**150 W plug-in mains supply for a network switch**

**Who and why**
- Operators of 1U Ethernet switches. Two supplies share the load, so a failed one can be changed while the switch runs.
- We need one module: AC in at the front, 12 V DC out at the rear.

**Volume and cost**
- 50,000 a year. A middle-priced product: cost counts, but not ahead of safety.

**Electrical**
- 100 to 240 V, 50 or 60 Hz, standard C13 cord.
- 150 W continuous at 12 V, within 5%; efficiency 85% or more.
- Changing one module must not disturb the other's 12 V.
- Creepage: 6.4 mm mains to output, 3.2 mm mains to earth.
- Earth path under 0.1 ohm at 25 A.
- State visible from the front.

**Fit**
- Bay 74.8 mm wide, 41.8 mm high, with closed steel floor, roof and walls. We can pierce its side walls near the mouth to suit the module.
- Host socket for a 1.6 mm card edge: 2 x 12 ways, 2.54 mm pitch, slot 33 mm wide and 7.5 mm deep. The slot's bottom is 231 mm behind the bay's mouth. Its centre is 7 mm right of the bay's centreline, seen from the front, and 5.8 mm above the floor.
- At most 35 mm in front of the bay, without the cord.
- At most 1 kg.

**Handling**
- Changed by hand, without tools or loose parts.
- Locks itself when home and withstands a 150 N tug. The grip must bear the same pull.
- Release force 5 to 25 N.

**Cooling and radio noise**
- Indoor equipment room. Air enters at the front and leaves at the rear, at most 15 K warmer at full load.
- The gap between module and bay must not leak radio noise.

## Design

**What the bay leaves me**

The bay fixes the outside. With 0.4 mm of play a side the case is 74 mm wide, and at 41 mm high it leaves 0.8 mm under the bay's roof. The case is 220 mm long, which stops it 3.5 mm short of the host's socket. The main board runs on through the rear wall as the card edge, so there is no separate output connector. Its tongue is 32.7 mm wide in a slot of 33, only 0.15 mm a side, while the case can sit 0.4 mm off centre. I therefore cut the tongue's corners back 1.2 mm over 2 mm as a lead-in.

Steel suits the case. The base is roughly 33,000 mm² of 0.8 mm sheet, or 210 g. Aluminium would save weight that the 1 kg limit doesn't ask me to save.

**A 40 mm fan in a 41 mm case**

At 88% efficiency the module turns 20 W into heat. A rise of 15 K needs 20 / (1.2 × 1005 × 15) = 1.1 l/s. I aim for 1.4 l/s, which gives 12 K.

A 40 mm fan does not fit between two 0.8 mm sheets, which leave 39.4 mm. A 30 mm fan would fit, but it has 56% of the frontal area and would have to run much faster. I keep the 40 mm fan and cut a notch in the floor for it. The bay's closed floor then seals the notch. The fan stands 0.1 mm above the underside of the case and 0.1 mm below the cover.

Air enters through sixteen arc slots, about 500 mm² in all. That is 2.8 m/s at 1.4 l/s, a dynamic pressure of about 5 Pa; the fan can build 100. It leaves through rows of slots in the rear wall. The heat sinks lie behind the fan with their fins along the flow.

The fan takes 40 mm of the face and the inlet's flange 24, so 10 mm is left: 3 at the left edge, 2 between the two, 5 at the right edge. That decides the handle and the latch.

**Pulling, locking and letting go**

The handle has no ground of its own, so it stands under two of the fan's screws. Its feet reach over the edge of the raised grille. I turn the grille's spokes by 10° because a spoke at 45° would lie under each foot.

For locking, a thumbscrew would hold but doesn't lock itself. A cam lever would have to swing across the plug or the grille. A leaf spring along the right wall needs only the 5 mm strip of the face. It is C45 steel, 0.8 mm thick, riveted inside the wall, with a nylon paddle on its front end. Two teeth pass through the wall and stand 2.2 mm proud. They are ramped at the rear, so the bay's edge pushes them in, and square at the front, so they block withdrawal. A pull on the latched module tends to turn the leaf outward, deeper into the bay's wall. With the case hard against the opposite wall, 1.4 mm of tooth still engages.

A notch in the face stops the leaf after 3.2 mm. A 1.5° preload adds about 1.3 mm of bending. For a 20 × 0.8 mm leaf (I = 0.85 mm⁴) pressed at the paddle's middle, 65 mm from the root, the leaf at the notch moves 0.32 mm per newton, so the full stroke takes 14 N. It is 11 N at the paddle's tip and 18 N at its inner end. The highest stress is at the front rivet hole: 18 N × 55.5 mm / 1.86 mm³ = 540 MPa. Steel at 44 HRC yields at about twice that.

The handle is die-cast in zinc. Its arms narrow to about 4.4 × 4 mm. At 75 N an arm the tension is 4.4 MPa. The arm stands 5.9 mm inside the screw's axis and 2.5 mm beside it, which adds up to 40 and 15 MPa of bending if the feet give no help. The sum is about 59 MPa. Polycarbonate yields near 60, so its margin would depend on how much the feet help, and that is too little for a part people haul on. Zinc yields at about 200 MPa, over three times the sum, but costs more and adds 10 g.

From the handle the pull passes through the screws and the fan's frame into the face. I make the face of 1.2 mm S355. Two collars in the left wall take about a third of the pull, and three screws on the right take the rest.

**From the cord to 12 V**

Without a boost stage the bulk capacitor would sit anywhere from 141 V (100 V mains) to 339 V (240 V mains), and the converter would have to cover a range of 2.4 to 1. A boost stage holds it at 395 V. A resonant half bridge then sees 197 V, and 48 : 3 turns give 12.3 V, close to the output. An ORing switch, not modelled, keeps a dead module from loading the shared 12 V. On the card edge, whose copper isn't modelled either, the ground fingers start nearest the tip and the two enabling signals farthest back, so the converter starts last and stops first.

The controllers of the boost stage and the half bridge stand on an upright card, which saves board area.

**Keeping mains off the steel**

The primary heat sink counts as live at 375 V. It stands 3.0 mm below the cover's steel and 2.9 mm from the cover's side flange. The capacitor's leads end 1.8 mm above the floor. All are under 3.2 mm. Moving everything away would cost height that the bay doesn't have, so I use 0.4 mm polycarbonate film: one sheet under the board, and one under the cover with a flap folded down beside the sinks.

Radio noise can leak through the 0.8 mm gap at the bay's roof, and through one as wide at a side when the case sits against the other wall. A row of thin spring arches on the cover, 1.9 mm high when free, presses on the roof and bridges the gap there.

**Made by the fifty thousand**

Base and cover come from progressive dies, which ask for one thickness and one inside radius of 0.8 mm. Screw heads must lie flush in 0.8 mm sheet. A 90° head of 5.5 mm on an M3 screw is 1.25 mm deep; a 120° head is 0.72 mm, so I use 120°. The face is blanked, formed, pierced and plated. The leaf is formed soft, then hardened, because its teeth are bent at only 1.5 thicknesses. The paddle is injection moulded and the handle die-cast and powder-coated, both with 1° of draft, the sinks extruded and sawn, the films cut on steel-rule dies. Fan, inlet, lamps, magnetics, semiconductors and fasteners are bought.

Assembly starts with the base: posts pressed in, leaf riveted on. The face, carrying inlet and lamps, goes onto the wall's collars and is screwed to the floor. Paddle, fan and handle follow. Then come the lower film, the soldered board with its sinks, and the earth wire on its own post. The cover, with film and spring strip fitted, closes the case with five screws.

**Check**

- Output, voltage and input range: to be tested. Efficiency: 88% estimated, to be tested.
- Changing one module without disturbing the other: to be tested.
- Cord and visible state: met, with a C14 inlet and two lamps.
- Bay and socket: met at nominal sizes, 74 × 41 mm and a 32.7 mm tongue; not in length, where its tip already touches the slot's bottom. The tongue must be shortened by the tolerances between mouth and socket, still to be worked out.
- Reach in front: met, 28.5 mm at the paddle.
- Mass: met, about 0.7 kg by estimate.
- No tools or loose parts: met. Release force: met by calculation, 11 to 18 N; but the teeth clear the bay's wall by only about 0.1 mm, which tolerances can use up, so they must be made lower and then tested.
- 150 N on latch and handle: to be tested; by calculation the zinc handle yields only at over three times this pull. The leaf, which the pull compresses, has still to be calculated.
- Air rise: 12 K if the fan delivers 1.4 l/s installed, to be tested.
- Creepage: film covers the close places to the case; the copper is to be measured on the board. The fan's and lamps' leads pass the bulk capacitor at about 2 mm, not 6.4, so their 0.4 mm sleeves must be proved as insulation or the leads moved.
- Earth path and radio noise: to be tested; only the gap at the roof has spring contacts, and the sides need them too if they leak.
- Cost: not costed.

Two points stay open and one trade-off remains. No interlock holds the module while its cord is plugged in, though a wide plug can limit the paddle's stroke; if it is drawn live, the enabling contacts open first and stop the converter. I have to ask the buyer whether that is enough. At full stroke the highest part of the teeth is only about 0.1 mm below the wall's outer face; lowering them takes as much from the 1.4 mm that engages. And the fan's notch relies on the bay's floor, so the module is not closed on the bench. The fan itself fills the notch there, except for slits of about 0.5 mm, which no finger can enter.

design.py (build123d, millimetres) builds the pieces and their assembly, and ends with product, the parts list, where each made piece names the folder of its shop programs. Its other words: bodies: what moves as one, the first standing still; joins: how the copies of a body hold; joints: a tree, each at 0 in the pose drawn; stops: copies that meet at the end of a range; cables: drawn only; order: each copy with the way it comes from, and how far; show: about six seconds of the product at work; part_of: the larger machine; limbs: a latch, tab or flap that bends as part of its piece; yearly: how many are made in a year; spec: the ratings, loads, sizes and flows of such a product; turn: leaves its place by turning; tools: tool points with their payload. Part 1 of 2:

FILE: design.py
"""150 W hot-swap AC power module. x runs across the face, y from the face to the card edge, z up."""
import math
from collections import namedtuple

from build123d import *


W, H = 74, 41
L = 220
T, R = 0.8, 0.8  # sheet and inside bend radius
RO = R + T
FACE_T, FACE_R = 1.2, 1  # the face carries the handle's pull
FACE_RO = FACE_R + FACE_T
CORNER = 1
SETBACK = 0.4  # of a relief behind a bend zone
WALL_H = 40.5
ROOF = H - T
SINK_D, SINK_HOLE, CONE = 5.5, 3.5, 120  # countersinks of the case screws
M3 = 3
BUSH_D, BUSH_H, BUSH_HOLE = 5.5, 2.8, 4.2
TOP_NUT_H = 1  # the cord retainer's stem passes under it
SIDE_SCREW_Y, SIDE_SCREW_Z = 40, 35.5
REAR_SCREW_Y, REAR_SCREW_Z = L - 5, H / 2
TOP_SCREW_Y = 7.5
REAR_EDGE, SILL_H = T + RO + SETBACK, 4.2  # the base's sill and the cover's rear wall close the case round the card edge
DOWEL_Y, DOWEL_ZS, DOWEL_D = 5.5, (9, 30), 2.4
DOWEL_HOLE = DOWEL_D + T + 0.15  # the wall's two collars stand as dowels in the face's side flange

# Fan 40: holes 32 apart
FAN_S, FAN_P = 40, 32
FAN_T = 15
FAN_X, FAN_Z = T + FACE_RO + FAN_S / 2, 20.1
FAN_SCREWS = [(FAN_X + i * FAN_P / 2, FAN_Z + k * FAN_P / 2) for i in (-1, 1) for k in (-1, 1)]
FAN_HOLE, FAN_SCREW_HOLE = 3.5, 4.3  # in the fan, and in face and handle
NOTCH_X0, NOTCH_X1, NOTCH_Y = FAN_X - 19.5, FAN_X + 19.5, FACE_T + FAN_T + 0.5  # the fan stands in a notch of the floor, which the bay's floor closes

# Grille
DOME_D, DOME_H = 31.2, 2.2
SPOKES, SPOKE_W, SPOKE_TURN = 8, 1.3, 10
SLOT_RINGS = ((10.7, 14.2, 1.8, 0.5), (15.5, 18.4, 0.5, 1.5))  # inner and outer radius, inner and outer corners

# Inlet, IEC 60320 C14, and the lamps above it
INLET_X, INLET_Z = 57, 17.75
INLET_CUT_W, INLET_CUT_H = 20, 27.5
LAMP_Z, LAMP_HOLE, RETAINER_HOLE = 36.1, 4, 3.6
LAMP_XS = (INLET_X - 10, INLET_X + 10)
FLOOR_SCREW_XS, FLOOR_SCREW_Y = (INLET_X - 8, INLET_X + 8), 20.5  # behind the inlet's body
BEZEL_D, BEZEL_H, HOLDER_L, HOLDER_BARB = 5.6, 1.4, 6.5, 0.4
LED_D, LED_L, LED_PROUD = 3, 5.3, 1.6
FACE_HOLES = [*[(x, z, FAN_SCREW_HOLE) for x, z in FAN_SCREWS], *[(x, LAMP_Z, LAMP_HOLE) for x in LAMP_XS], (INLET_X, LAMP_Z, RETAINER_HOLE)]

# Face flanges
FLANGE_X0, FLANGE_X1, HEAD_L, FOOT_L = 43.5, 70.5, 12, 25
SIDE_Z0, SIDE_Z1, SIDE_L = 3, 37.2, 9.5

# Cover
COVER_Y = FACE_T + 0.1
SKIRT_H, LIP_H = 10, 3.4
SKIRT_Y0, SKIRT_Y1 = 12.5, L - RO - SETBACK
REAR_Z, EAR_W, EAR_L = SILL_H + 0.2, 12, 9
VENTS, VENT_PITCH, VENT_W, VENT_H, VENT_R = 12, 5.4, 3.8, 5, 0.5
VENT_XS = [W / 2 + (i - (VENTS - 1) / 2) * VENT_PITCH for i in range(VENTS)]
VENT_ZS = [12 + 6.6 * k for k in range(4)]
EDGE_VENT_Y, EDGE_VENT_Z = L - 2.6, 35.9  # the top row runs over the bend

# Grounding strip
STRIP_T, STRIP_R = 0.05, 0.4
HOOKS, HOOK_PITCH, HOOK_W, SLIT_W = 7, 9.8, 4.6, 0.5
HOOK_L = 1.2  # lap under the cover; the arch grows by 0.8 when it is pressed flat
SNAP_DROP, SNAP_L, SNAP_R, SNAP_ANGLE = 2, 1.8, 0.3, 20  # the front hooks go in first; the rear ones are barbs, wider than their slots
HOOK_XS = [W / 2 + (i - (HOOKS - 1) / 2) * HOOK_PITCH for i in range(HOOKS)]
HOOK_Y0, HOOK_Y1, HOOK_SLOT_W, HOOK_SLOT_L, SNAP_SLOT_L = 16.6, 27.8, 5.2, 1.7, 0.9
HOOK_SLOTS = [(HOOK_Y0 - HOOK_SLOT_L / 2, HOOK_SLOT_L), (HOOK_Y1 + SNAP_SLOT_L / 2, SNAP_SLOT_L)]  # middle and length
ARCH = [(17.3, 0), (23.8, 1.9), (27, 0)]  # toe, crest and heel above the cover
BAND_Y0, BAND_Y1, FINGER_Y = 17.7, 20.5, 27.6

# Latch
LEAF_T, LEAF_W, LEAF_Z = 0.8, 13.5, 19.5
LEAF_X = W - T - LEAF_T / 2
LEAF_Y0, LEAF_Y1, LEAF_ROOT = -17.5, 62, 48
BLADE_W, SHOULDER_Y = 20, 15  # inside the case the leaf is wider
LEAF_PRELOAD = 1.5  # degrees that the free leaf is bent toward the wall
JOG, JOG_Y0, JOG_Y1, JOG_R = 0.8, -4, -1, 4 * LEAF_T
RIVET_YS, RIVET_D, RIVET_HOLE, RIVET_HEAD = (50, 58), 2.5, 2.6, 4.6
CATCH_Y, CATCH_L, CATCH_LAND, CATCH_PROUD = 5.5, 7, 1.5, 2.2  # two teeth, square toward the face and ramped behind
CATCH_R = 1.5 * LEAF_T
CATCH_HALF = LEAF_W / 2 + CATCH_R + LEAF_T  # from the leaf's middle to the outside of a tooth
CATCH_RAMP = [(CATCH_Y, W + CATCH_PROUD), (CATCH_Y + CATCH_LAND, W + CATCH_PROUD), (CATCH_Y + CATCH_L, W - 0.2)]  # y, x
CATCH_WINDOW = (CATCH_L + 0.8, CATCH_R + LEAF_T + 0.8)
CATCH_WINDOWS = [(CATCH_Y + CATCH_L / 2, LEAF_Z + k * (CATCH_HALF + LEAF_W / 2) / 2) for k in (-1, 1)]
BARB_ROOT, BARB_L, BARB_W, BARB_RISE = -12, 3.3, 3, 12
STOP_X, STOP_W = 69.2, LEAF_W + 1
STROKE = math.degrees(math.atan((LEAF_X - LEAF_T / 2 - STOP_X) / LEAF_ROOT))
PADDLE_Y, PADDLE_L, PADDLE_W, PADDLE_T = -5.5, 23, 16.6, 3.4
POCKET_L = PADDLE_Y - LEAF_Y0 + 0.1
WINDOW_AT, WINDOW_L, WINDOW_W = 6.5, 7, 8

# Handle, about its parting plane: side view as (out from the face, half height), plan as (x, out), with corner radii
HANDLE_OUTER = [(0, 19.8, 0), (5.5, 19.8, 4), (14, 12.2, 10), (25.5, 11.8, 3.5)]
HANDLE_INNER = [(0, 11.2, 0), (4, 11.2, 6), (10, 8.2, 10), (19.5, 8, 3)]
HANDLE_PLAN = [(2.2, 0, 0), (2.2, 27, 0), (-4, 27, 0), (-4, 21.6, 1), (-2.2, 20.6, 1), (-2.2, 11.5, 12), (-7, 3, 4), (-7, 0, 0)]
SEAT_X, FOOT_T, SEAT_D, HANDLE_EDGE = -2.5, 2.5, 7.2, 0.7
EJECTORS = [(-2.2, 17.3, 10.1), (-4, 23.5, 7.2)]  # x, out, half height
DRAFT = 1

# Labels: middle and size
LABEL_T = 0.1
RATING_LABEL, CAUTION_LABEL, SERIAL_LABEL = (143, 54, 106), (82.5, 26, 14), (45, 29, 6)
AIR_LABEL = (14, 7)

# Board and liners
PITCH = 2.54  # of leads, header pins and edge fingers
STANDOFF_D, STANDOFF_H = 4.2, 5
STANDOFFS = [(8, 41), (66, 41), (66, 130), (8, 214), (66, 214), (8, 160)]
EARTH_POST, EARTH_POST_D, EARTH_M = (33, 28), 5.4, 3.5
BOARD_X0, BOARD_X1, BOARD_Y0, BOARD_Y1, BOARD_T, BOARD_HOLE = 3, 71, 36, 218.5, 1.6, 3.2
BOARD_TOP = STANDOFF_H + BOARD_T
TONGUE_X, TONGUE_W, TONGUE_Y = 44, 32.7, 231  # card edge for a 2 x 12 way socket at 2.54 with a slot of 33, off centre as a key
LEAD_IN, LEAD_IN_L, TONGUE_GAP = 1.2, 2, 0.8
TONGUE_X0, TONGUE_X1 = TONGUE_X - TONGUE_W / 2, TONGUE_X + TONGUE_W / 2
BOARD_OUTLINE = [(BOARD_X0, BOARD_Y0), (BOARD_X1, BOARD_Y0), (BOARD_X1, BOARD_Y1), (TONGUE_X1, BOARD_Y1, 1), (TONGUE_X1, TONGUE_Y - LEAD_IN_L),
                 (TONGUE_X1 - LEAD_IN, TONGUE_Y), (TONGUE_X0 + LEAD_IN, TONGUE_Y), (TONGUE_X0, TONGUE_Y - LEAD_IN_L), (TONGUE_X0, BOARD_Y1, 1), (BOARD_X0, BOARD_Y1)]
REAR_NOTCH = [(TONGUE_X0 - 2 * TONGUE_GAP, REAR_Z), (TONGUE_X0 - 2 * TONGUE_GAP, BOARD_TOP + TONGUE_GAP),
              (TONGUE_X1 + 2 * TONGUE_GAP, BOARD_TOP + TONGUE_GAP), (TONGUE_X1 + 2 * TONGUE_GAP, REAR_Z)]
BEVEL, BEVEL_L = 20, 1.2
MAINS_PLUG, FAN_PLUG, LAMP_PLUGS = (55.5, 41.5), (67.6, 178), [(67.6, 189.5), (67.6, 195.5)]  # first pins
MAINS_PITCH, FAN_PITCH, LAMP_PITCH = 7.92, 2, 1.5
LINER_T, LINER_X, LINER_Y0, LINER_Y1, LINER_HOLE = 0.4, 3, 34, 208, 6
FLAP_Y0, FLAP_H = 46, ROOF - STANDOFF_H  # the upper liner folds down between the heat sinks and the wall

# The fan's and lamps' leads, sleeved from end to end, lie in two open clips on the far wall
FAN_LEAD_D, LAMP_LEAD_D = 3.2, 2.6
CLIP_YS, CLIP_Z, CLIP_L, CLIP_H, CLIP_GAP, CLIP_T = (76, 150), 18, 10, 12.5, 3.4, 0.9

# Upright control card on a right-angle header
CARD_Y, CARD_L, CARD_H, CARD_LIFT, CARD_MARGIN = 99.5, 49.5, 26, 1, 3
HEADER_X, HEADER_BODY, HEADER_PIN, HEADER_HOLE = 32, 2.5, 0.64, 1
HEADER_PINS = [CARD_MARGIN + i * PITCH for i in range(18) if i not in (7, 8, 14, 15)]  # gaps for creepage

# Heat sinks; the devices lie on thermal grease
SINK_X, SINK_LIFT, SINK_WEB = 17, 2, 3.5
FINS, FIN_T, FIN_L, FIN_PITCH = 6, 1.6, 9, 5.4
DEVICE_H = FIN_T / 2 + 2.5 * FIN_PITCH  # the screws lie between two fins
REBATE, REBATE_H, FOOT_W = 1.5, 4, 4  # the foot stands back from the devices' bare leads
PIN_D, PIN_DEPTH, PIN_X = 2, 5, SINK_X - REBATE - FOOT_W / 2
BRIDGE_Y, BOOST_FET_Y, BOOST_DIODE_Y, LOW_FET_Y, HIGH_FET_Y, RECTIFIER_YS = 81, 100, 114, 129, 143, (185, 199)
PRIMARY_SINK = (69, 153, (BRIDGE_Y, BOOST_FET_Y, BOOST_DIODE_Y, LOW_FET_Y, HIGH_FET_Y), (93, 136))  # ends, screws, pins
SECONDARY_SINK = (177, 207, RECTIFIER_YS, (180, 204))

# Large parts of the circuit: places, and leads in the order of their numbers
LINE_CHOKES, BOOST_CHOKE, BULK_CAP, TRANSFORMER, STANDBY = [(37, 57), (13, 57)], (47, 84), (56, 111), (47, 171), (21.25, 166)
Leads = namedtuple("Leads", "places section hole length", defaults=((0.8, 0.8), 1.3, BOARD_T + 1.5))
LEAD_L = Leads([]).length
TAB_T, BRIDGE_T = 2.7, 3.5
FORMER_ROW, STANDBY_ROW = 5 * PITCH, 7.5  # half the distance of the pin rows; the formers' unused pins are pulled
FET_LEADS = Leads([(TAB_T, -PITCH), (TAB_T + 3.8, 0), (TAB_T, PITCH)], (0.5, 0.8))  # TO-220, drain cranked for creepage
DIODE_LEADS = FET_LEADS._replace(places=FET_LEADS.places[::2])
BRIDGE_LEADS = Leads([(BRIDGE_T / 2, i * PITCH) for i in (-3, -1, 1, 3)], (0.5, 1.2), 1.6)  # GBU
BULK_LEADS = Leads([(0, 5), (0, -5)], (1.5, 0.8), 2, 4)  # snap-in
LINE_CHOKE_LEADS = Leads([(5, 5), (-5, 5), (5, -5), (-5, -5)])
BOOST_CHOKE_LEADS = Leads([(i * PITCH, k * FORMER_ROW) for i in (-3, 3) for k in (-1, 1)])  # PQ26/20
TRANSFORMER_LEADS = Leads([(i * PITCH, -FORMER_ROW) for i in (-2, 2)] + [(i * PITCH, FORMER_ROW) for i in range(-6, 7, 2)])  # ETD29, horizontal
STANDBY_LEADS = Leads([(x, -STANDBY_ROW) for x in (6.25, 1.25, -3.75, -6.25)] + [(x, STANDBY_ROW) for x in (-6.25, 6.25)], (0.5, 0.5), 1)
LEADED = [*[(at, LINE_CHOKE_LEADS) for at in LINE_CHOKES], (BOOST_CHOKE, BOOST_CHOKE_LEADS), (BULK_CAP, BULK_LEADS), (TRANSFORMER, TRANSFORMER_LEADS),
          (STANDBY, STANDBY_LEADS), ((SINK_X, BRIDGE_Y), BRIDGE_LEADS), ((SINK_X, BOOST_DIODE_Y), DIODE_LEADS),
          *[((SINK_X, y), FET_LEADS) for y in (BOOST_FET_Y, LOW_FET_Y, HIGH_FET_Y, *RECTIFIER_YS)]]
SINK_PINS = [(PIN_X, y) for y in PRIMARY_SINK[3] + SECONDARY_SINK[3]]

# Fasteners
CASE_SCREW_L, TOP_SCREW_L, BOARD_SCREW_L, DEVICE_SCREW_L, EARTH_SCREW_L, FAN_SCREW_D, FAN_SCREW_L = 4, 3, 5, 6, 6, 4, 14
KNURL = 0.08
WASHER_T, RING_T, RING_HOLE = 0.5, 0.75, 3.7

MIN_Y = (Align.CENTER, Align.MIN)
MIN_Z = (Align.CENTER, Align.CENTER, Align.MIN)
MAX_Z = (Align.CENTER, Align.CENTER, Align.MAX)


def rounded(corners):
    """A face from (x, y) or (x, y, radius) corners."""
    with BuildSketch() as sketch:
        Polygon(*[c[:2] for c in corners], align=None)
        for x, y, r in (c for c in corners if len(c) > 2 and c[2]):
            fillet(sketch.vertices().sort_by_distance((x, y, 0))[0], r)
    return sketch.sketch


def flange(heel, rise, inward, length, height, t=T, r=R, corner=CORNER):
    """A right-angle bend and its leg; heel is the middle of the outside corner."""
    ro = r + t
    with BuildPart() as leg:
        with BuildSketch(Plane.YZ):
            with Locations((ro, ro)):
                Circle(ro)
                Circle(r, mode=Mode.SUBTRACT)
            Rectangle(ro, ro, align=Align.MIN, mode=Mode.INTERSECT)
        extrude(amount=length / 2, both=True)
        with BuildSketch():
            add(rounded([(-length / 2, ro), (length / 2, ro), (length / 2, height, corner), (-length / 2, height, corner)]))
        extrude(amount=t)
    return Plane(heel, Vector(rise).cross(Vector(inward)), inward) * leg.part


def on(point, normal):
    return Plane(point, z_dir=normal).location


def wall_screws(inset=0):
    """The four screws in the side walls, looking outward from the case, or inward from a flange."""
    return [on((x + way * inset, y, z), (way if inset else -way, 0, 0)) for x, way in ((0, 1), (W, -1))
            for y, z in ((SIDE_SCREW_Y, SIDE_SCREW_Z), (REAR_SCREW_Y, REAR_SCREW_Z))]


FLOOR_SCREWS = [on((x, FLOOR_SCREW_Y, 0), (0, 0, -1)) for x in FLOOR_SCREW_XS]
TOP_SCREW = Pos(INLET_X, TOP_SCREW_Y, H)
FACE_BUSHES = [Pos(x, FLOOR_SCREW_Y, T + FACE_T) for x in FLOOR_SCREW_XS]
TOP_NUT = on((INLET_X, TOP_SCREW_Y, ROOF - FACE_T), (0, 0, -1))
COVER_BUSHES = wall_screws(2 * T)
RIVETS = [on((W, y, LEAF_Z), (1, 0, 0)) for y in RIVET_YS]


def make_base():
    with BuildPart() as base:
        with BuildSketch():
            add(rounded([(RO, FACE_T), (NOTCH_X0, FACE_T), (NOTCH_X0, NOTCH_Y, CORNER / 2), (NOTCH_X1, NOTCH_Y, CORNER / 2), (NOTCH_X1, FACE_T),
                         (W - RO, FACE_T), (W - RO, SKIRT_Y1), (W - REAR_EDGE, SKIRT_Y1), (W - REAR_EDGE, L - RO), (REAR_EDGE, L - RO),
                         (REAR_EDGE, SKIRT_Y1), (RO, SKIRT_Y1)]))
            for d, places in ((STANDOFF_D, STANDOFFS), (EARTH_POST_D, [EARTH_POST])):
                with Locations(*places):
                    Circle(d / 2, mode=Mode.SUBTRACT)
        extrude(amount=T)
        for x, way in ((0, 1), (W, -1)):
            add(flange((x, (FACE_T + L) / 2, 0), (0, 0, 1), (way, 0, 0), L - FACE_T, WALL_H))
        add(flange((W / 2, L, 0), (0, 0, 1), (0, -1, 0), W - 2 * REAR_EDGE, SILL_H))
        with Locations(*wall_screws(), *FLOOR_SCREWS):
            CounterSinkHole(SINK_HOLE / 2, SINK_D / 2, T, CONE)
        with Locations(*RIVETS):
            CounterSinkHole(RIVET_HOLE / 2, RIVET_HEAD / 2, T, CONE)
        with Locations(*[on((T, DOWEL_Y, z), (1, 0, 0)) for z in DOWEL_ZS]):
            Cylinder((DOWEL_D + T) / 2, T, align=MIN_Z)
            Cylinder(DOWEL_D / 2, 4 * T, mode=Mode.SUBTRACT)
        with BuildSketch(Plane.YZ.offset(W)):
            with Locations(*CATCH_WINDOWS):
                RectangleRounded(*CATCH_WINDOW, CORNER / 2)
        extrude(amount=-T, mode=Mode.SUBTRACT)
    return base.part


def grille():
    """The sixteen arc slots, about the fan's axis."""
    with BuildSketch() as slots:
        for r0, r1, inner, outer in SLOT_RINGS:
            with BuildSketch(mode=Mode.PRIVATE) as ring:
                Circle(r1)
                Circle(r0, mode=Mode.SUBTRACT)
                with PolarLocations(r1 / 2, SPOKES, SPOKE_TURN):
                    Rectangle(r1 + 2, SPOKE_W, mode=Mode.SUBTRACT)
                corners = [[v for v in ring.vertices() if abs(math.hypot(v.X, v.Y) - r) < 0.01] for r in (r0, r1)]
                fillet(corners[0], inner)
                fillet(corners[1], outer)
            add(ring.sketch)
    return slots.sketch


def face_outline(side, foot, head):
    """Corners of the face in (x, z); side, foot and head are the corners along its three flanges."""
    low, high, left, r = T + FACE_RO + SETBACK, ROOF - FACE_RO - SETBACK, T + FACE_RO + SETBACK, CORNER / 2
    x0, x1, z0, z1 = FLANGE_X0 - FACE_T, FLANGE_X1 + FACE_T, LEAF_Z - STOP_W / 2, LEAF_Z + STOP_W / 2
    return [(left, 0, 1.5), (x0, 0, r), (x0, low, r), (FLANGE_X0, low), *foot, (FLANGE_X1, low), (x1, low, r), (x1, 0, r), (W, 0, 1.5),
            (W, z0, r), (STOP_X, z0, r), (STOP_X, z1, r), (W, z1, r), (W, ROOF, 1.5), (x1, ROOF, r), (x1, high, r), (FLANGE_X1, high), *head,
            (FLANGE_X0, high), (x0, high, r), (x0, ROOF, r), (left, ROOF, 1.5), (left, SIDE_Z1), *side, (left, SIDE_Z0)]


def dome(y):
    return on((FAN_X, y, FAN_Z), (0, -1, 0)) * Cone(DOME_D / 2 + DOME_H, DOME_D / 2, DOME_H, align=MIN_Z, mode=Mode.PRIVATE)


def face_pressing():
    """The face with its flanges and raised grille, before it is pierced."""
    near, far = T + FACE_RO, ROOF - FACE_RO
    with BuildPart() as face:
        with BuildSketch(Plane.XZ):
            add(rounded(face_outline([(near, SIDE_Z1), (near, SIDE_Z0)], [(FLANGE_X0, near), (FLANGE_X1, near)], [(FLANGE_X1, far), (FLANGE_X0, far)])))
        extrude(amount=-FACE_T)
        add(flange((T, 0, (SIDE_Z0 + SIDE_Z1) / 2), (0, 1, 0), (1, 0, 0), SIDE_Z1 - SIDE_Z0, SIDE_L, FACE_T, FACE_R))
        for z, way, length in ((T, 1, FOOT_L), (ROOF, -1, HEAD_L)):
            add(flange(((FLANGE_X0 + FLANGE_X1) / 2, 0, z), (0, 1, 0), (0, 0, way), FLANGE_X1 - FLANGE_X0, length, FACE_T, FACE_R))
        add(dome(0))
        add(dome(FACE_T), mode=Mode.SUBTRACT)
    return face.part


def make_face_plate():
    with BuildPart() as face:
        add(face_pressing())
        with BuildSketch(Plane.XZ.offset(-FACE_RO)):
            with Locations((FAN_X, FAN_Z)):
                add(grille())
            for x, z, d in FACE_HOLES:
                with Locations((x, z)):
                    Circle(d / 2)
            with Locations((INLET_X, INLET_Z)):
                RectangleRounded(INLET_CUT_W, INLET_CUT_H, CORNER)
        extrude(amount=FACE_RO + DOME_H, mode=Mode.SUBTRACT)
        with Locations(*FACE_BUSHES, TOP_NUT):
            Hole(BUSH_HOLE / 2, FACE_T)
        with Locations(*[on((T, DOWEL_Y, z), (-1, 0, 0)) for z in DOWEL_ZS]):
            Hole(DOWEL_HOLE / 2, FACE_T)
    return face.part

def make_cover():
    with BuildPart() as cover:
        with BuildSketch(Plane.XY.offset(ROOF)):
            with Locations((W / 2, COVER_Y)):
                Rectangle(W - 2 * (T + RO), SKIRT_Y1 - COVER_Y, align=(Align.CENTER, Align.MIN))
                Rectangle(W - 2 * REAR_EDGE, L - RO - COVER_Y, align=(Align.CENTER, Align.MIN))
            for y, length in HOOK_SLOTS:
                with Locations(*[(x, y) for x in HOOK_XS]):
                    Rectangle(HOOK_SLOT_W, length, mode=Mode.SUBTRACT)
        extrude(amount=T)
        add(flange((W / 2, L, H), (0, 0, -1), (0, -1, 0), W - 2 * REAR_EDGE, H - REAR_Z))
        for x, way in ((T, 1), (W - T, -1)):
            for y, height in ((COVER_Y, LIP_H), (SKIRT_Y0, SKIRT_H)):
                add(flange((x, (y + SKIRT_Y1) / 2, H), (0, 0, -1), (way, 0, 0), SKIRT_Y1 - y, height))
            add(flange((x, L, REAR_SCREW_Z), (0, -1, 0), (way, 0, 0), EAR_W, EAR_L))
        with BuildSketch(Plane.XZ.offset(-L)):
            with Locations((W / 2, REAR_SCREW_Z)):
                Rectangle(W - 2 * (T + RO), EAR_W)
        extrude(amount=T)
        with BuildSketch(Plane.XZ.offset(-L)):
            with Locations(*[(x, z) for x in VENT_XS for z in VENT_ZS]):
                RectangleRounded(VENT_W, VENT_H, VENT_R)
            with Locations(*[(x, H) for x in VENT_XS]):
                RectangleRounded(VENT_W, 2 * (H - EDGE_VENT_Z), VENT_R)
            add(rounded(REAR_NOTCH[::-1]))
        extrude(amount=L - EDGE_VENT_Y, mode=Mode.SUBTRACT)
        with Locations(*COVER_BUSHES):
            Hole(BUSH_HOLE / 2, T)
        with Locations(TOP_SCREW):
            CounterSinkHole(SINK_HOLE / 2, SINK_D / 2, T, CONE)
    return cover.part


def make_grounding_strip():
    top = H + STRIP_T / 2
    hook, barb = [(STRIP_R, 180, HOOK_L)], [(STRIP_R, -90, SNAP_DROP), (SNAP_R, SNAP_ANGLE - 180, SNAP_L)]
    length = HOOK_XS[-1] - HOOK_XS[0] + HOOK_W
    with BuildPart() as strip:
        with BuildSketch(Plane.YZ.offset(W / 2)):
            with BuildLine():
                FilletPolyline((HOOK_Y0, top), *[(y, top + z) for y, z in ARCH], (HOOK_Y1, top), radius=2 * STRIP_R + STRIP_T / 2)
                for end, way, bends in (((HOOK_Y0, top), (-1, 0), hook), ((HOOK_Y1, top), (1, 0), barb)):
                    for radius, angle, straight in bends:
                        arc = JernArc(end, way, radius + STRIP_T / 2, angle)
                        end, way = arc @ 1 + arc % 1 * straight, arc % 1
                        Line(arc @ 1, end)
            trace(line_width=STRIP_T)
        extrude(amount=length / 2, both=True)
        gap = HOOK_PITCH - HOOK_W
        with BuildSketch(Plane.XY.offset(H)):  # between the hooks, a band with free fingers
            with Locations(*[(x + HOOK_PITCH / 2, 0) for x in HOOK_XS[:-1]]):
                Rectangle(gap, 2 * HOOK_Y1, align=MIN_Y)
            with Locations(*[(x + HOOK_PITCH / 2, BAND_Y0) for x in HOOK_XS[:-1]]):
                Rectangle(gap, BAND_Y1 - BAND_Y0, align=MIN_Y, mode=Mode.SUBTRACT)
                Rectangle(gap - 2 * SLIT_W, FINGER_Y - BAND_Y0, align=MIN_Y, mode=Mode.SUBTRACT)
        extrude(amount=5, both=True, mode=Mode.SUBTRACT)
        with Locations(*[(x + HOOK_PITCH / 2, (HOOK_Y0 + HOOK_Y1) / 2, ROOF) for x in HOOK_XS[:-1]]):
            Box(gap, HOOK_Y1 - HOOK_Y0, 2 * SNAP_DROP, align=MAX_Z, mode=Mode.SUBTRACT)
    return strip.part


def lance(x, root, length, width, rise, along, out):
    """A tab cut on three sides of the leaf and turned out about its root."""
    with Locations((x, root + along * length / 2, LEAF_Z)):
        Box(LEAF_T, length, width, mode=Mode.SUBTRACT)
    run, lift = along * math.cos(math.radians(rise)), out * math.sin(math.radians(rise))
    with BuildPart(mode=Mode.PRIVATE) as tab:
        with BuildSketch(Plane.XY.offset(LEAF_Z)):
            with BuildLine():
                FilletPolyline((x, root - along), (x, root), (x + length * lift, root + length * run), radius=LEAF_T)
            trace(line_width=LEAF_T)
        extrude(amount=width / 2, both=True)
    add(tab.part)


def leaf_edge(tip):
    """Corners of one edge of the leaf as (half width, y), from its foot to its tip."""
    return [(BLADE_W / 2, LEAF_Y1), (BLADE_W / 2, SHOULDER_Y), (LEAF_W / 2, SHOULDER_Y), (LEAF_W / 2, tip)]


def catch():
    """Two teeth, bent outward from the edges of the leaf."""
    back = LEAF_X - LEAF_T / 2
    with BuildPart() as teeth:
        for k in (-1, 1):
            add(flange((back, CATCH_Y + CATCH_L / 2, LEAF_Z + k * CATCH_HALF), (1, 0, 0), (0, 0, -k), CATCH_L, W + CATCH_PROUD - back, LEAF_T, CATCH_R, 0))
        with BuildSketch():
            add(rounded([(back, CATCH_Y), (back, CATCH_Y + CATCH_L), *[(x, y) for y, x in CATCH_RAMP[::-1]]]))
        extrude(amount=H, both=True, mode=Mode.INTERSECT)
    return teeth.part


def make_latch_leaf():
    with BuildPart() as leaf:
        with BuildSketch(Plane.XY.offset(LEAF_Z)):
            with BuildLine():
                FilletPolyline((LEAF_X, LEAF_Y1), (LEAF_X, JOG_Y1), (LEAF_X + JOG, JOG_Y0), (LEAF_X + JOG, LEAF_Y0), radius=JOG_R + LEAF_T / 2)
            trace(line_width=LEAF_T)
        extrude(amount=BLADE_W, both=True)
        with BuildSketch(Plane.YZ):
            add(rounded([(y, LEAF_Z + k * w, CORNER) for k in (1, -1) for w, y in leaf_edge(LEAF_Y0)[::k]]))
        extrude(amount=2 * W, mode=Mode.INTERSECT)
        with Locations(*RIVETS):
            Hole(RIVET_HOLE / 2, T + LEAF_T)
        add(catch())
        lance(LEAF_X + JOG, BARB_ROOT, BARB_L, BARB_W, BARB_RISE, 1, -1)
    return leaf.part


def paddle_pocket():
    with BuildPart() as pocket:
        with BuildSketch(Plane.XZ):
            Rectangle(LEAF_T + 0.3, LEAF_W + 0.3)
        extrude(amount=POCKET_L, taper=DRAFT / 2)
    return pocket.part


def make_paddle():
    with BuildPart() as paddle:
        with BuildSketch(Plane.YZ):
            add(rounded([(0, PADDLE_W / 2, 1.2), (-PADDLE_L, PADDLE_W / 2, 2.5), (-PADDLE_L, -PADDLE_W / 2, 2.5), (0, -PADDLE_W / 2, 1.2)]))
        extrude(amount=PADDLE_T / 2, taper=DRAFT, both=True)
        sides = paddle.edges().group_by(Axis.X)
        fillet(sides[0] + sides[-1], 0.8)
        add(paddle_pocket(), mode=Mode.SUBTRACT)
        with BuildSketch(Plane.YZ):
            with Locations((-WINDOW_AT, 0)):
                Rectangle(WINDOW_L, WINDOW_W)
        extrude(amount=-PADDLE_T, taper=-3 * DRAFT, mode=Mode.SUBTRACT)
    return paddle.part


def screw_seats():
    """The holes through the handle's feet, and the scoops in front of them."""
    with BuildPart() as seats:
        with BuildSketch(Plane.XZ.offset(FOOT_T)):
            with Locations((SEAT_X, FAN_P / 2)):
                Circle(SEAT_D / 2)
                with Locations((2.6, -1.8)):
                    Rectangle(10, 8, align=(Align.MAX, Align.MIN))
        extrude(amount=40, taper=-0.6)
        with Locations(on((SEAT_X, 0, FAN_P / 2), (0, -1, 0))):
            Cone(FAN_SCREW_HOLE / 2, FAN_SCREW_HOLE / 2 + 0.05, FOOT_T, align=MIN_Z)
        mirror(about=Plane.XY)
    return seats.part


def make_handle():
    side = [(-d, k * h, r) for path, way in ((HANDLE_OUTER, 1), (HANDLE_INNER, -1)) for k in (way, -way) for d, h, r in path[::k * way]]
    with BuildPart() as handle:
        with BuildSketch(Plane.YZ):
            add(rounded(side))
        extrude(amount=8, dir=(1, 0, 0))
        draft([f for f in handle.faces() if abs(f.normal_at().X) < 0.5], Plane.YZ, DRAFT)
        mirror(about=Plane.YZ)
        with BuildSketch():
            add(rounded([(x, -d, r) for x, d, r in HANDLE_PLAN]))
        extrude(amount=H, both=True, mode=Mode.INTERSECT)
        fillet([e for e in handle.edges() if e.center().Y < -0.2 and crease(handle.part, e)], HANDLE_EDGE)
        add(screw_seats(), mode=Mode.SUBTRACT)
        with Locations(*[on((x + 0.2, -d, k * h), (-1, 0, 0)) for x, d, h in EJECTORS for k in (-1, 1)]):
            Cone(1, 1.1, 1, align=MIN_Z, mode=Mode.SUBTRACT)
    return handle.part


def crease(part, edge):
    a, b = (f.normal_at(edge @ 0.5) for f in part.faces() if edge in f.edges())
    return a.get_angle(b) > 20


def film(width, length, t, holes=()):
    with BuildPart() as piece:
        with BuildSketch():
            RectangleRounded(width, length, CORNER)
            for at in holes:
                with Locations(at):
                    Circle(LINER_HOLE / 2, mode=Mode.SUBTRACT)
        extrude(amount=t)
    return piece.part


LINER_SIZE, LINER_AT = (W - 2 * LINER_X, LINER_Y1 - LINER_Y0), (W / 2, (LINER_Y0 + LINER_Y1) / 2)
LINER_HOLES = [(x - LINER_AT[0], y - LINER_AT[1]) for x, y in STANDOFFS if y < LINER_Y1]


def make_lower_liner():
    return film(*LINER_SIZE, LINER_T, LINER_HOLES)


def liner_outline(flap):
    """Corners of the upper liner; flap: those along its fold."""
    return [(LINER_X, LINER_Y0, CORNER), (W - LINER_X, LINER_Y0, CORNER), (W - LINER_X, LINER_Y1, CORNER), *flap, (LINER_X, FLAP_Y0)]


def make_upper_liner():
    with BuildPart() as liner:
        with BuildSketch(Plane.XY.offset(ROOF)):
            add(rounded(liner_outline([(2 * T + R, LINER_Y1), (2 * T + R, FLAP_Y0)])))
        extrude(amount=-LINER_T)
        add(flange((2 * T, (FLAP_Y0 + LINER_Y1) / 2, ROOF), (0, 0, -1), (1, 0, 0), LINER_Y1 - FLAP_Y0, FLAP_H, LINER_T, R - LINER_T))
    return liner.part


def make_rating_label():
    return film(*RATING_LABEL[1:], LABEL_T)


def make_caution_label():
    return film(*CAUTION_LABEL[1:], LABEL_T)


def make_serial_label():
    return film(*SERIAL_LABEL[1:], LABEL_T)


def make_airflow_label():
    return film(*AIR_LABEL, LABEL_T)


def sink_profile():
    """Corners of the extrusion in (x, z), from the foot of its mounting face."""
    top, tip = (FINS - 1) * FIN_PITCH + FIN_T, -SINK_WEB - FIN_L
    corners = [(-REBATE, 0), (-REBATE, REBATE_H, 0.5), (0, REBATE_H), (0, top)]
    for k in range(FINS - 1, 0, -1):
        z, root = k * FIN_PITCH, -SINK_WEB if k > 1 else -REBATE - FOOT_W
        corners += [(tip, z + FIN_T, 0.5), (tip, z, 0.5), (root, z, 0.8), (root, z + FIN_T - FIN_PITCH, 0.8)]
    return corners + [(tip, FIN_T, 0.5), (tip, 0, 0.5)]


def heat_sink(y0, y1, screws, pins):
    with BuildPart() as sink:
        with BuildSketch(Plane.XZ):
            add(rounded(sink_profile()))
        extrude(amount=y0 - y1)
        with Locations(*[on((0, y - y0, DEVICE_H), (1, 0, 0)) for y in screws]):
            Hole(M3 / 2, SINK_WEB + 1)
        with Locations(*[on((PIN_X - SINK_X, y - y0, 0), (0, 0, -1)) for y in pins]):
            Hole(PIN_D / 2, PIN_DEPTH + 0.5)
    return sink.part


def make_primary_sink():
    return heat_sink(*PRIMARY_SINK)


def make_secondary_sink():
    return heat_sink(*SECONDARY_SINK)


def make_main_board():
    with BuildPart() as board:
        with BuildSketch():
            add(rounded(BOARD_OUTLINE))
            for d, places in ((BOARD_HOLE, STANDOFFS), (PIN_D + 0.2, SINK_PINS), (HEADER_HOLE, [(HEADER_X, CARD_Y + y) for y in HEADER_PINS]),
                              *[(pins.hole, [(x + u, y + v) for u, v in pins.places]) for (x, y), pins in LEADED]):
                with Locations(*places):
                    Circle(d / 2, mode=Mode.SUBTRACT)
        extrude(amount=BOARD_T)
        tip = board.faces().sort_by(Axis.Y)[-1]
        chamfer(tip.edges().filter_by(Axis.X), BEVEL_L * math.tan(math.radians(BEVEL)), BEVEL_L, reference=tip)
    return board.part


def make_control_card():
    with BuildPart() as card:
        with BuildSketch():
            Rectangle(CARD_L, CARD_H, align=Align.MIN)
            with Locations(*[(x, CARD_MARGIN) for x in HEADER_PINS]):
                Circle(HEADER_HOLE / 2, mode=Mode.SUBTRACT)
        extrude(amount=BOARD_T)
    return card.part


# Bought parts

def leads(pins, top=1):
    with Locations(*[(x, y, -pins.length) for x, y in pins.places]):
        Box(*pins.section, pins.length + top, align=MIN_Z)


def power_device(pins, width, thick, tab, above, below):
    """A moulded package that stands with its back on a heat sink."""
    hole = SINK_LIFT + DEVICE_H
    with BuildPart() as device:
        with BuildSketch(Plane.XZ):
            Polygon((0, hole - below), (thick, hole - below), (thick, hole - 3.4), (tab, hole - 3.6), (tab, hole + above), (0, hole + above), align=None)
        extrude(amount=width / 2, both=True)
        with Locations(on((0, 0, hole), (-1, 0, 0))):
            Hole(1.6, thick)
        leads(pins, hole - below + 1)
        for x, y in (p for p in pins.places if p[0] > thick):
            with Locations((x / 2 + 1, y, hole - below + 1)):
                Box(x - 2, *pins.section[::-1], align=MAX_Z)
    return device.part


def make_mosfet():
    return power_device(FET_LEADS, 10, 4.5, TAB_T, 3.3, 12.5)


def make_diode():
    return power_device(DIODE_LEADS, 10, 4.5, TAB_T, 3.3, 12.5)


def make_bridge():
    return power_device(BRIDGE_LEADS, 22, BRIDGE_T, TAB_T, 5.5, 13)


def make_line_choke():
    with BuildPart() as choke:
        Box(14, 19, 2.5, align=MIN_Z)
        with Locations(Location((0, 0, 11.5), (0, 90, 0))):
            Cylinder(9.5, 11)
            Cylinder(3, 11, mode=Mode.SUBTRACT)
        fillet(choke.edges().filter_by(GeomType.CIRCLE).group_by(SortBy.RADIUS)[0], 2)
        leads(LINE_CHOKE_LEADS)
    return choke.part


def make_boost_choke():
    with BuildPart() as choke:
        with GridLocations(1, 23.3, 1, 2):
            Box(26, 6, 4, align=MIN_Z)
        with Locations((0, 0, 1)):
            Box(26.5, 19, 20, align=MIN_Z)
        with Locations((0, 0, 11)):
            Cylinder(11, 11.5)
        leads(BOOST_CHOKE_LEADS)
    return choke.part


def transformer(pins, width, length, rail, core, coil, axis):
    """A core (width, length, height) round a coil (radius, length), on a former with two rails of pins (length, height)."""
    with BuildPart() as part:
        with GridLocations(1, length - rail[0], 1, 2):
            Box(width, *rail, align=MIN_Z)
        with Locations((0, 0, axis)):
            Box(*core)
            Cylinder(*coil, rotation=(90, 0, 0))
        leads(pins)
    return part.part


def make_transformer():
    return transformer(TRANSFORMER_LEADS, 35, 35, (7, 10), (30, 32, 9.5), (11, 21), 14)


def make_standby_transformer():
    return transformer(STANDBY_LEADS, 15, 19, (5, 5), (13, 12, 6), (5, 8), 7)


def make_bulk_capacitor():
    with BuildPart() as can:
        Cylinder(11, 30, align=MIN_Z)
        fillet(can.edges().filter_by(GeomType.CIRCLE), 1)
        leads(BULK_LEADS)
    return can.part


def make_sink_pin():
    with BuildPart() as pin:
        Cylinder(PIN_D * 0.8, SINK_LIFT, align=MIN_Z)
        Cylinder((PIN_D + KNURL) / 2, SINK_LIFT + PIN_DEPTH, align=MIN_Z)
        Cylinder(PIN_D / 2, LEAD_L, align=MAX_Z)
    return pin.part


def make_card_header():
    knee = CARD_LIFT + CARD_MARGIN
    with BuildPart() as header:
        with Locations((0, (HEADER_PINS[0] + HEADER_PINS[-1]) / 2)):
            Box(HEADER_BODY, HEADER_PINS[-1] - HEADER_PINS[0] + PITCH, HEADER_BODY, align=MIN_Z)
        with BuildSketch(*[Plane.XZ.offset(-y) for y in HEADER_PINS]):
            with BuildLine():
                FilletPolyline((0, -LEAD_L), (0, knee), (HEADER_BODY / 2 + LEAD_L, knee), radius=HEADER_PIN)
            trace(line_width=HEADER_PIN)
        extrude(amount=HEADER_PIN / 2, both=True)
    return header.part


def make_fan_frame():
    """Its inlet face lies on z = 0, and the air flows toward +z."""
    with BuildPart() as frame:
        with BuildSketch():
            RectangleRounded(FAN_S, FAN_S, 3.4)
            Circle(19, mode=Mode.SUBTRACT)
            with GridLocations(FAN_P, FAN_P, 2, 2):
                Circle(FAN_HOLE / 2, mode=Mode.SUBTRACT)
        extrude(amount=FAN_T)
        with BuildSketch(Plane.XY.offset(FAN_T)):
            Circle(10.5)
            with PolarLocations(14.5, 3):
                Rectangle(10, 2.5)
        extrude(amount=-2)
    return frame.part


def make_fan_rotor():
    with BuildPart(mode=Mode.PRIVATE) as blade:
        for r, chord, lean in ((9.5, 13, 52), (18.5, 16, 36)):
            with BuildSketch(Plane.YZ.offset(r)):
                with Locations((0, FAN_T / 2 - 0.6)):
                    Rectangle(chord, 0.8, rotation=lean)
        loft()
        Cylinder(18.4, FAN_T, align=MIN_Z, mode=Mode.INTERSECT)
    with BuildPart() as rotor:
        with Locations((0, 0, 0.8)):
            Cylinder(10.5, FAN_T - 3.2, align=MIN_Z)
        fillet(rotor.edges().sort_by(Axis.Z)[0], 1)
        with PolarLocations(0, 5):
            add(blade.part)
    return rotor.part


C14_FLANGE, C14_DEPTH, C14_TAB_L = 3, 16, 8
C14_PINS = {"live": (-2, 7), "neutral": (-2, -7), "earth": (2, 0)}

def make_mains_inlet():
    """IEC 60320 C14: recess 24.25 x 16.3, pins 2 x 4, 14 apart, earth 4 off and 3 longer."""
    with BuildPart() as inlet:
        with BuildSketch():
            RectangleRounded(24, 30.5, 2)
        extrude(amount=C14_FLANGE)
        fillet(inlet.edges().group_by(Axis.Z)[-1], 0.6)
        with BuildSketch():
            RectangleRounded(INLET_CUT_W - 0.3, INLET_CUT_H - 0.3, 2)
        extrude(amount=-C14_DEPTH)
        with BuildSketch(Plane.XY.offset(C14_FLANGE)):
            add(rounded([(-8.15, -12.125, 1.5), (3.5, -12.125), (8.15, -7.5), (8.15, 7.5), (3.5, 12.125), (-8.15, 12.125, 1.5)]))
        extrude(amount=-17, mode=Mode.SUBTRACT)
        for name, at in C14_PINS.items():
            with Locations((*at, C14_FLANGE - 17)):
                Box(4, 2, 15 if name == "earth" else 12, align=MIN_Z)
            with Locations((*at, -C14_DEPTH)):
                Box(4.8, 0.8, C14_TAB_L, align=MAX_Z)
        with BuildSketch(Plane.YZ):  # snaps
            for k in (-1, 1):
                add(rounded([(k * (INLET_CUT_H / 2 - 0.5), -FACE_T - 0.05), (k * (INLET_CUT_H / 2 + 0.7), -FACE_T - 0.05), (k * (INLET_CUT_H / 2 - 0.5), -7)]))
        extrude(amount=4, both=True)
    return inlet.part


def make_lamp_holder():
    neck, bore, behind = LAMP_HOLE / 2 - 0.05, LED_D / 2, -FACE_T - 0.05
    with BuildPart() as holder:
        with BuildSketch(Plane.XZ):
            add(rounded([(0, LED_PROUD - LED_L), (bore, LED_PROUD - LED_L), (bore, BEZEL_H), (BEZEL_D / 2, BEZEL_H, 0.7), (BEZEL_D / 2, 0), (neck, 0),
                         (neck, -HOLDER_L, 0.3), (0, -HOLDER_L)]))
        revolve(axis=Axis.Z)
        with BuildSketch(Plane.YZ):  # snaps
            for k in (-1, 1):
                add(rounded([(k * 1.7, behind), (k * (neck + HOLDER_BARB), behind), (k * 1.7, 1 - HOLDER_L)]))
        extrude(amount=0.6, both=True)
    return holder.part


def make_lamp():
    with BuildPart() as lamp:
        with BuildSketch(Plane.XZ):
            add(rounded([(0, 0), (LED_D / 2, 0), (LED_D / 2, LED_L, 1.4), (0, LED_L)]))
        revolve(axis=Axis.Z)
    return lamp.part


def screw(d, length, head):
    """A screw with a cross recess; head is its half section from the shank up to the axis."""
    with BuildPart() as part:
        with BuildSketch(Plane.XZ):
            add(rounded([(0, -length), (d / 2 - 0.35, -length), (d / 2, 0.35 - length), *head]))
        revolve(axis=Axis.Z)
        top = head[-1][1]
        with BuildSketch(Plane.XZ, Plane.YZ):
            Polygon((-0.55 * d, top), (-0.1 * d, top - 0.55 * d), (0.1 * d, top - 0.55 * d), (0.55 * d, top), align=None)
        extrude(amount=0.12 * d, both=True, mode=Mode.SUBTRACT)
    return part.part


def pan_screw(d, length, across, high):
    return screw(d, length, [(d / 2, 0), (across / 2, 0), (across / 2, high, 0.6 * high), (0, high)])


def cone_depth(head, shank):
    return (head - shank) / 2 / math.tan(math.radians(CONE / 2))


def countersunk_screw(length):
    return screw(M3, length, [(M3 / 2, -cone_depth(SINK_D, M3)), (SINK_D / 2, 0), (0, 0)])


def make_rivet():
    with BuildPart() as rivet:
        with BuildSketch(Plane.XZ):
            Polygon((0, 0), (RIVET_HEAD / 2, 0), (RIVET_D / 2, -cone_depth(RIVET_HEAD, RIVET_D)), (RIVET_D / 2, -T - LEAF_T), (2, -T - LEAF_T),
                    (1.7, -T - LEAF_T - 0.9), (0, -T - LEAF_T - 0.9), align=None)
        revolve(axis=Axis.Z)
    return rivet.part


def ring(outside, bore, high, spigot=0):
    with BuildPart() as part:
        Cylinder(outside / 2, high, align=MIN_Z)
        if spigot:
            Cylinder((BUSH_HOLE + KNURL) / 2, spigot, align=MAX_Z)
        Hole(bore / 2)
    return part.part


def make_wire_clip():
    """Its back lies on x = 0; the leads are pressed in from above, past the nib."""
    out = -CLIP_T - CLIP_GAP
    with BuildPart() as clip:
        with BuildSketch(Plane.XZ):
            add(rounded([(0, 0), (0, CLIP_H), (-CLIP_T, CLIP_H), (-CLIP_T, CLIP_T, 1), (out, CLIP_T, 1), (out, CLIP_H - 3), (out + 1.4, CLIP_H - 2),
                         (out, CLIP_H), (out - CLIP_T, CLIP_H), (out - CLIP_T, 0, 1.5)]))
        extrude(amount=CLIP_L / 2, both=True)
    return clip.part


def make_ring_terminal():
    with BuildPart() as terminal:
        with BuildSketch():
            Circle(3.3)
            Rectangle(6, 2.8, align=(Align.MIN, Align.CENTER))
            Circle(RING_HOLE / 2, mode=Mode.SUBTRACT)
        extrude(amount=RING_T)
        with BuildSketch(Plane.YZ.offset(5)):
            with Locations((0, 1.65)):
                Circle(2.15)
                Circle(0.9, mode=Mode.SUBTRACT)
        extrude(amount=10)
    return terminal.part


def front(x, y, z, turn=0):
    return Location((x, y, z), (90, 0, turn))


def on_board(x, y):
    return Pos(x, y, BOARD_TOP)


FAN_AT = Location((FAN_X, FACE_T, FAN_Z), (-90, 0, 0))
LAMP_Y = LED_L - LED_PROUD
SINK_Z = BOARD_TOP + SINK_LIFT
CASE_SCREWS = [*wall_screws(), *FLOOR_SCREWS]

if __name__ == "__main__":
    case_screw, fan_screw, board_screw = countersunk_screw(CASE_SCREW_L), pan_screw(FAN_SCREW_D, FAN_SCREW_L, 7, 2.6), pan_screw(M3, BOARD_SCREW_L, 5.6, 2.4)
    device_screw, standoff = pan_screw(M3, DEVICE_SCREW_L, 5.6, 2.4), ring(STANDOFF_D + KNURL, M3, STANDOFF_H)
    assembly = Compound(children=[
        Location() * make_base(),  # Base-1
        Location() * make_face_plate(),  # Face plate-1
        Location() * make_cover(),  # Cover-1
        Location() * make_grounding_strip(),  # Grounding strip-1
        Location() * make_latch_leaf(),  # Latch leaf-1
        Pos(LEAF_X + JOG, PADDLE_Y, LEAF_Z) * make_paddle(),  # Paddle-1
        Pos(FAN_X + FAN_P / 2 - SEAT_X, 0, FAN_Z) * make_handle(),  # Handle-1
        *[front(x, 0, LAMP_Z, 90) * make_lamp_holder() for x in LAMP_XS],  # Lamp holder
        *[front(x, LAMP_Y, LAMP_Z) * make_lamp() for x in LAMP_XS],  # Lamp
        front(INLET_X, 0, INLET_Z) * make_mains_inlet(),  # Mains inlet-1
        FAN_AT * make_fan_frame(),  # Fan frame-1
        FAN_AT * make_fan_rotor(),  # Fan rotor-1
        *[front(x, -FOOT_T * (x > FAN_X), z) * fan_screw for x, z in FAN_SCREWS],  # Fan screw
        *[place * case_screw for place in CASE_SCREWS],  # Case screw
        TOP_SCREW * countersunk_screw(TOP_SCREW_L),  # Top screw-1
        TOP_NUT * ring(BUSH_D, M3, TOP_NUT_H, FACE_T),  # Top nut-1
        *[place * ring(BUSH_D, M3, BUSH_H, FACE_T) for place in FACE_BUSHES],  # Face bush
        *[place * ring(BUSH_D, M3, BUSH_H, T) for place in COVER_BUSHES],  # Cover bush
        *[place * make_rivet() for place in RIVETS],  # Rivet
        *[Pos(*at) * standoff for at in STANDOFFS],  # Standoff
        *[on_board(*at) * board_screw for at in STANDOFFS],  # Board screw
        Pos(*EARTH_POST) * ring(EARTH_POST_D + KNURL, EARTH_M, STANDOFF_H),  # Earth post-1
        Pos(*EARTH_POST, STANDOFF_H) * make_ring_terminal(),  # Earth terminal-1
        Pos(*EARTH_POST, STANDOFF_H + RING_T) * ring(7, RING_HOLE, WASHER_T),  # Lock washer-1
        Pos(*EARTH_POST, STANDOFF_H + RING_T + WASHER_T) * pan_screw(EARTH_M, EARTH_SCREW_L, 7, 2.6),  # Earth screw-1
        Pos(*LINER_AT, T) * make_lower_liner(),  # Lower liner-1
        Location() * make_upper_liner(),  # Upper liner-1
        *[Pos(W - T, y, CLIP_Z) * make_wire_clip() for y in CLIP_YS],  # Wire clip
        Pos(0, 0, STANDOFF_H) * make_main_board(),  # Main board-1
        on_board(HEADER_X, CARD_Y) * make_card_header(),  # Card header-1
        on_board(HEADER_X + HEADER_BODY / 2, CARD_Y) * Pos(0, 0, CARD_LIFT) * Plane.YZ.location * make_control_card(),  # Control card-1
        Pos(SINK_X, PRIMARY_SINK[0], SINK_Z) * make_primary_sink(),  # Primary sink-1
        Pos(SINK_X, SECONDARY_SINK[0], SINK_Z) * make_secondary_sink(),  # Secondary sink-1
        *[on_board(*at) * make_sink_pin() for at in SINK_PINS],  # Sink pin
        on_board(SINK_X, BRIDGE_Y) * make_bridge(),  # Bridge-1
        *[on_board(SINK_X, y) * make_mosfet() for y in (BOOST_FET_Y, LOW_FET_Y, HIGH_FET_Y)],  # MOSFET
        on_board(SINK_X, BOOST_DIODE_Y) * make_diode(),  # Boost diode-1
        *[on_board(SINK_X, y) * make_mosfet() for y in RECTIFIER_YS],  # Rectifier
        *[on((SINK_X + TAB_T, y, SINK_Z + DEVICE_H), (1, 0, 0)) * device_screw for y in PRIMARY_SINK[2] + SECONDARY_SINK[2]],  # Device screw
        *[on_board(*at) * make_line_choke() for at in LINE_CHOKES],  # Line choke
        on_board(*BOOST_CHOKE) * make_boost_choke(),  # Boost choke-1
        on_board(*BULK_CAP) * make_bulk_capacitor(),  # Bulk capacitor-1
        on_board(*TRANSFORMER) * make_transformer(),  # Transformer-1
        on_board(*STANDBY) * make_standby_transformer(),  # Standby transformer-1
        Pos(W / 2, RATING_LABEL[0], H) * make_rating_label(),  # Rating label-1
        Pos(W / 2, CAUTION_LABEL[0], H) * make_caution_label(),  # Caution label-1
        Pos(W / 2, SERIAL_LABEL[0], H) * make_serial_label(),  # Serial label-1
        front(FAN_X, -DOME_H, FAN_Z) * make_airflow_label(),  # Airflow label-1
    ])


def made(name, material, finish, **more):
    return {name: {"folder": name.lower().replace(" ", "_"), "material": material, "finish": finish, **more}}


def bought(name, material, finish, grams, **more):
    return {"bought": name, "material": material, "finish": finish, "grams": grams, **more}


def thread(male, z0, z1, d=M3, pitch=0.5):
    return [{"male": male, "d": d, "pitch": pitch, "from": [0, 0, z0], "to": [0, 0, z1]}]


def copies(name, *numbers):
    return [f"{name}-{n}" for n in numbers]


def put(names, way, travel=50):
    return {"put": names, "from": way, "travel": travel}


def wire(d, colour, *points):
    """A wire through points, each heading for the next."""
    ways = [Vector(b) - Vector(a) for a, b in zip([points[0], *points], [*points[1:], points[-1]])]
    return {"d": d, "finish": f"{colour} plastic", "through": [["case", p, tuple(way.normalized())] for p, way in zip(points, ways)]}


def tab(name, back=0):
    return (INLET_X + C14_PINS[name][0], C14_DEPTH + C14_TAB_L + back, INLET_Z + C14_PINS[name][1])


def to_plug(x, y, *before):
    return (*before, (x, y, BOARD_TOP + 14), (x, y, BOARD_TOP + 6), (x, y, BOARD_TOP))


def clipped(high):
    """The way of a lead over the mains side and through the clips, so high above their floor."""
    x, z = W - T - CLIP_T - CLIP_GAP / 2, CLIP_Z + CLIP_T + high
    return (x - 5, 46, z + 11), *[(x, y + k * CLIP_L, z) for y in CLIP_YS for k in (-1, 0, 1)]


UP, DOWN, LEFT, RIGHT, AHEAD, BEHIND = [0, 0, 1], [0, 0, -1], [-1, 0, 0], [1, 0, 0], [0, -1, 0], [0, 1, 0]
CASE_STEEL, FAN = "galvanised steel DX51D", "axial fan 40 x 40 x 15, solid corners, 12 V, 1.9 W, 12 CFM, 100 Pa, PWM and tachometer, sleeved lead with plug"
LAMP = "snap-in LED indicator 3 mm for a 4 mm hole, green, 2 V 10 mA, sleeved lead"
PRIMARY_DEVICES, SECONDARY_DEVICES = ["Bridge-1", *copies("MOSFET", 1, 2, 3), "Boost diode-1"], copies("Rectifier", 1, 2)
MAGNETICS = [*copies("Line choke", 1, 2), "Boost choke-1", "Bulk capacitor-1", "Transformer-1", "Standby transformer-1"]
POSTS = [*copies("Standoff", 1, 2, 3, 4, 5, 6), "Earth post-1"]
LABELS = ["Rating label-1", "Caution label-1", "Serial label-1"]
EARTH_END = (EARTH_POST[0] + 15, EARTH_POST[1], STANDOFF_H + 1.65)

product = {
    "name": "150 W hot-swap AC power module",
    "yearly": 50000,
    "part_of": "Ethernet switch",
    "pieces": {
        **made("Base", CASE_STEEL, "zinc steel"),
        **made("Face plate", "structural steel S355", "zinc steel"),
        **made("Cover", CASE_STEEL, "zinc steel"),
        **made("Grounding strip", "stainless spring steel 301", "stainless steel", flexible=True),
        **made("Latch leaf", "steel C45", "blackened steel", flexible=True),
        **made("Paddle", "PA6 V0", "black plastic"),
        **made("Handle", "zinc alloy Zamak 3", "#62c8f2 plastic"),  # powder-coated
        **made("Lower liner", "PC V0", "white plastic"),
        **made("Upper liner", "PC V0", "white plastic"),
        **made("Rating label", "PET", "white plastic"),
        **made("Caution label", "PET", "#f5e663 plastic"),
        **made("Serial label", "PET", "white plastic"),
        **made("Airflow label", "PET", "dark grey plastic"),
        **made("Primary sink", "aluminium 6063-T6", "aluminium"),
        **made("Secondary sink", "aluminium 6063-T6", "aluminium"),
        **made("Main board", "FR4", "green plastic"),
        **made("Control card", "FR4", "green plastic"),
        "Card header": bought("right-angle pin header, 2.54 pitch, 18 ways, 14 loaded", "pbt and tinned brass", "black plastic", 0.8),
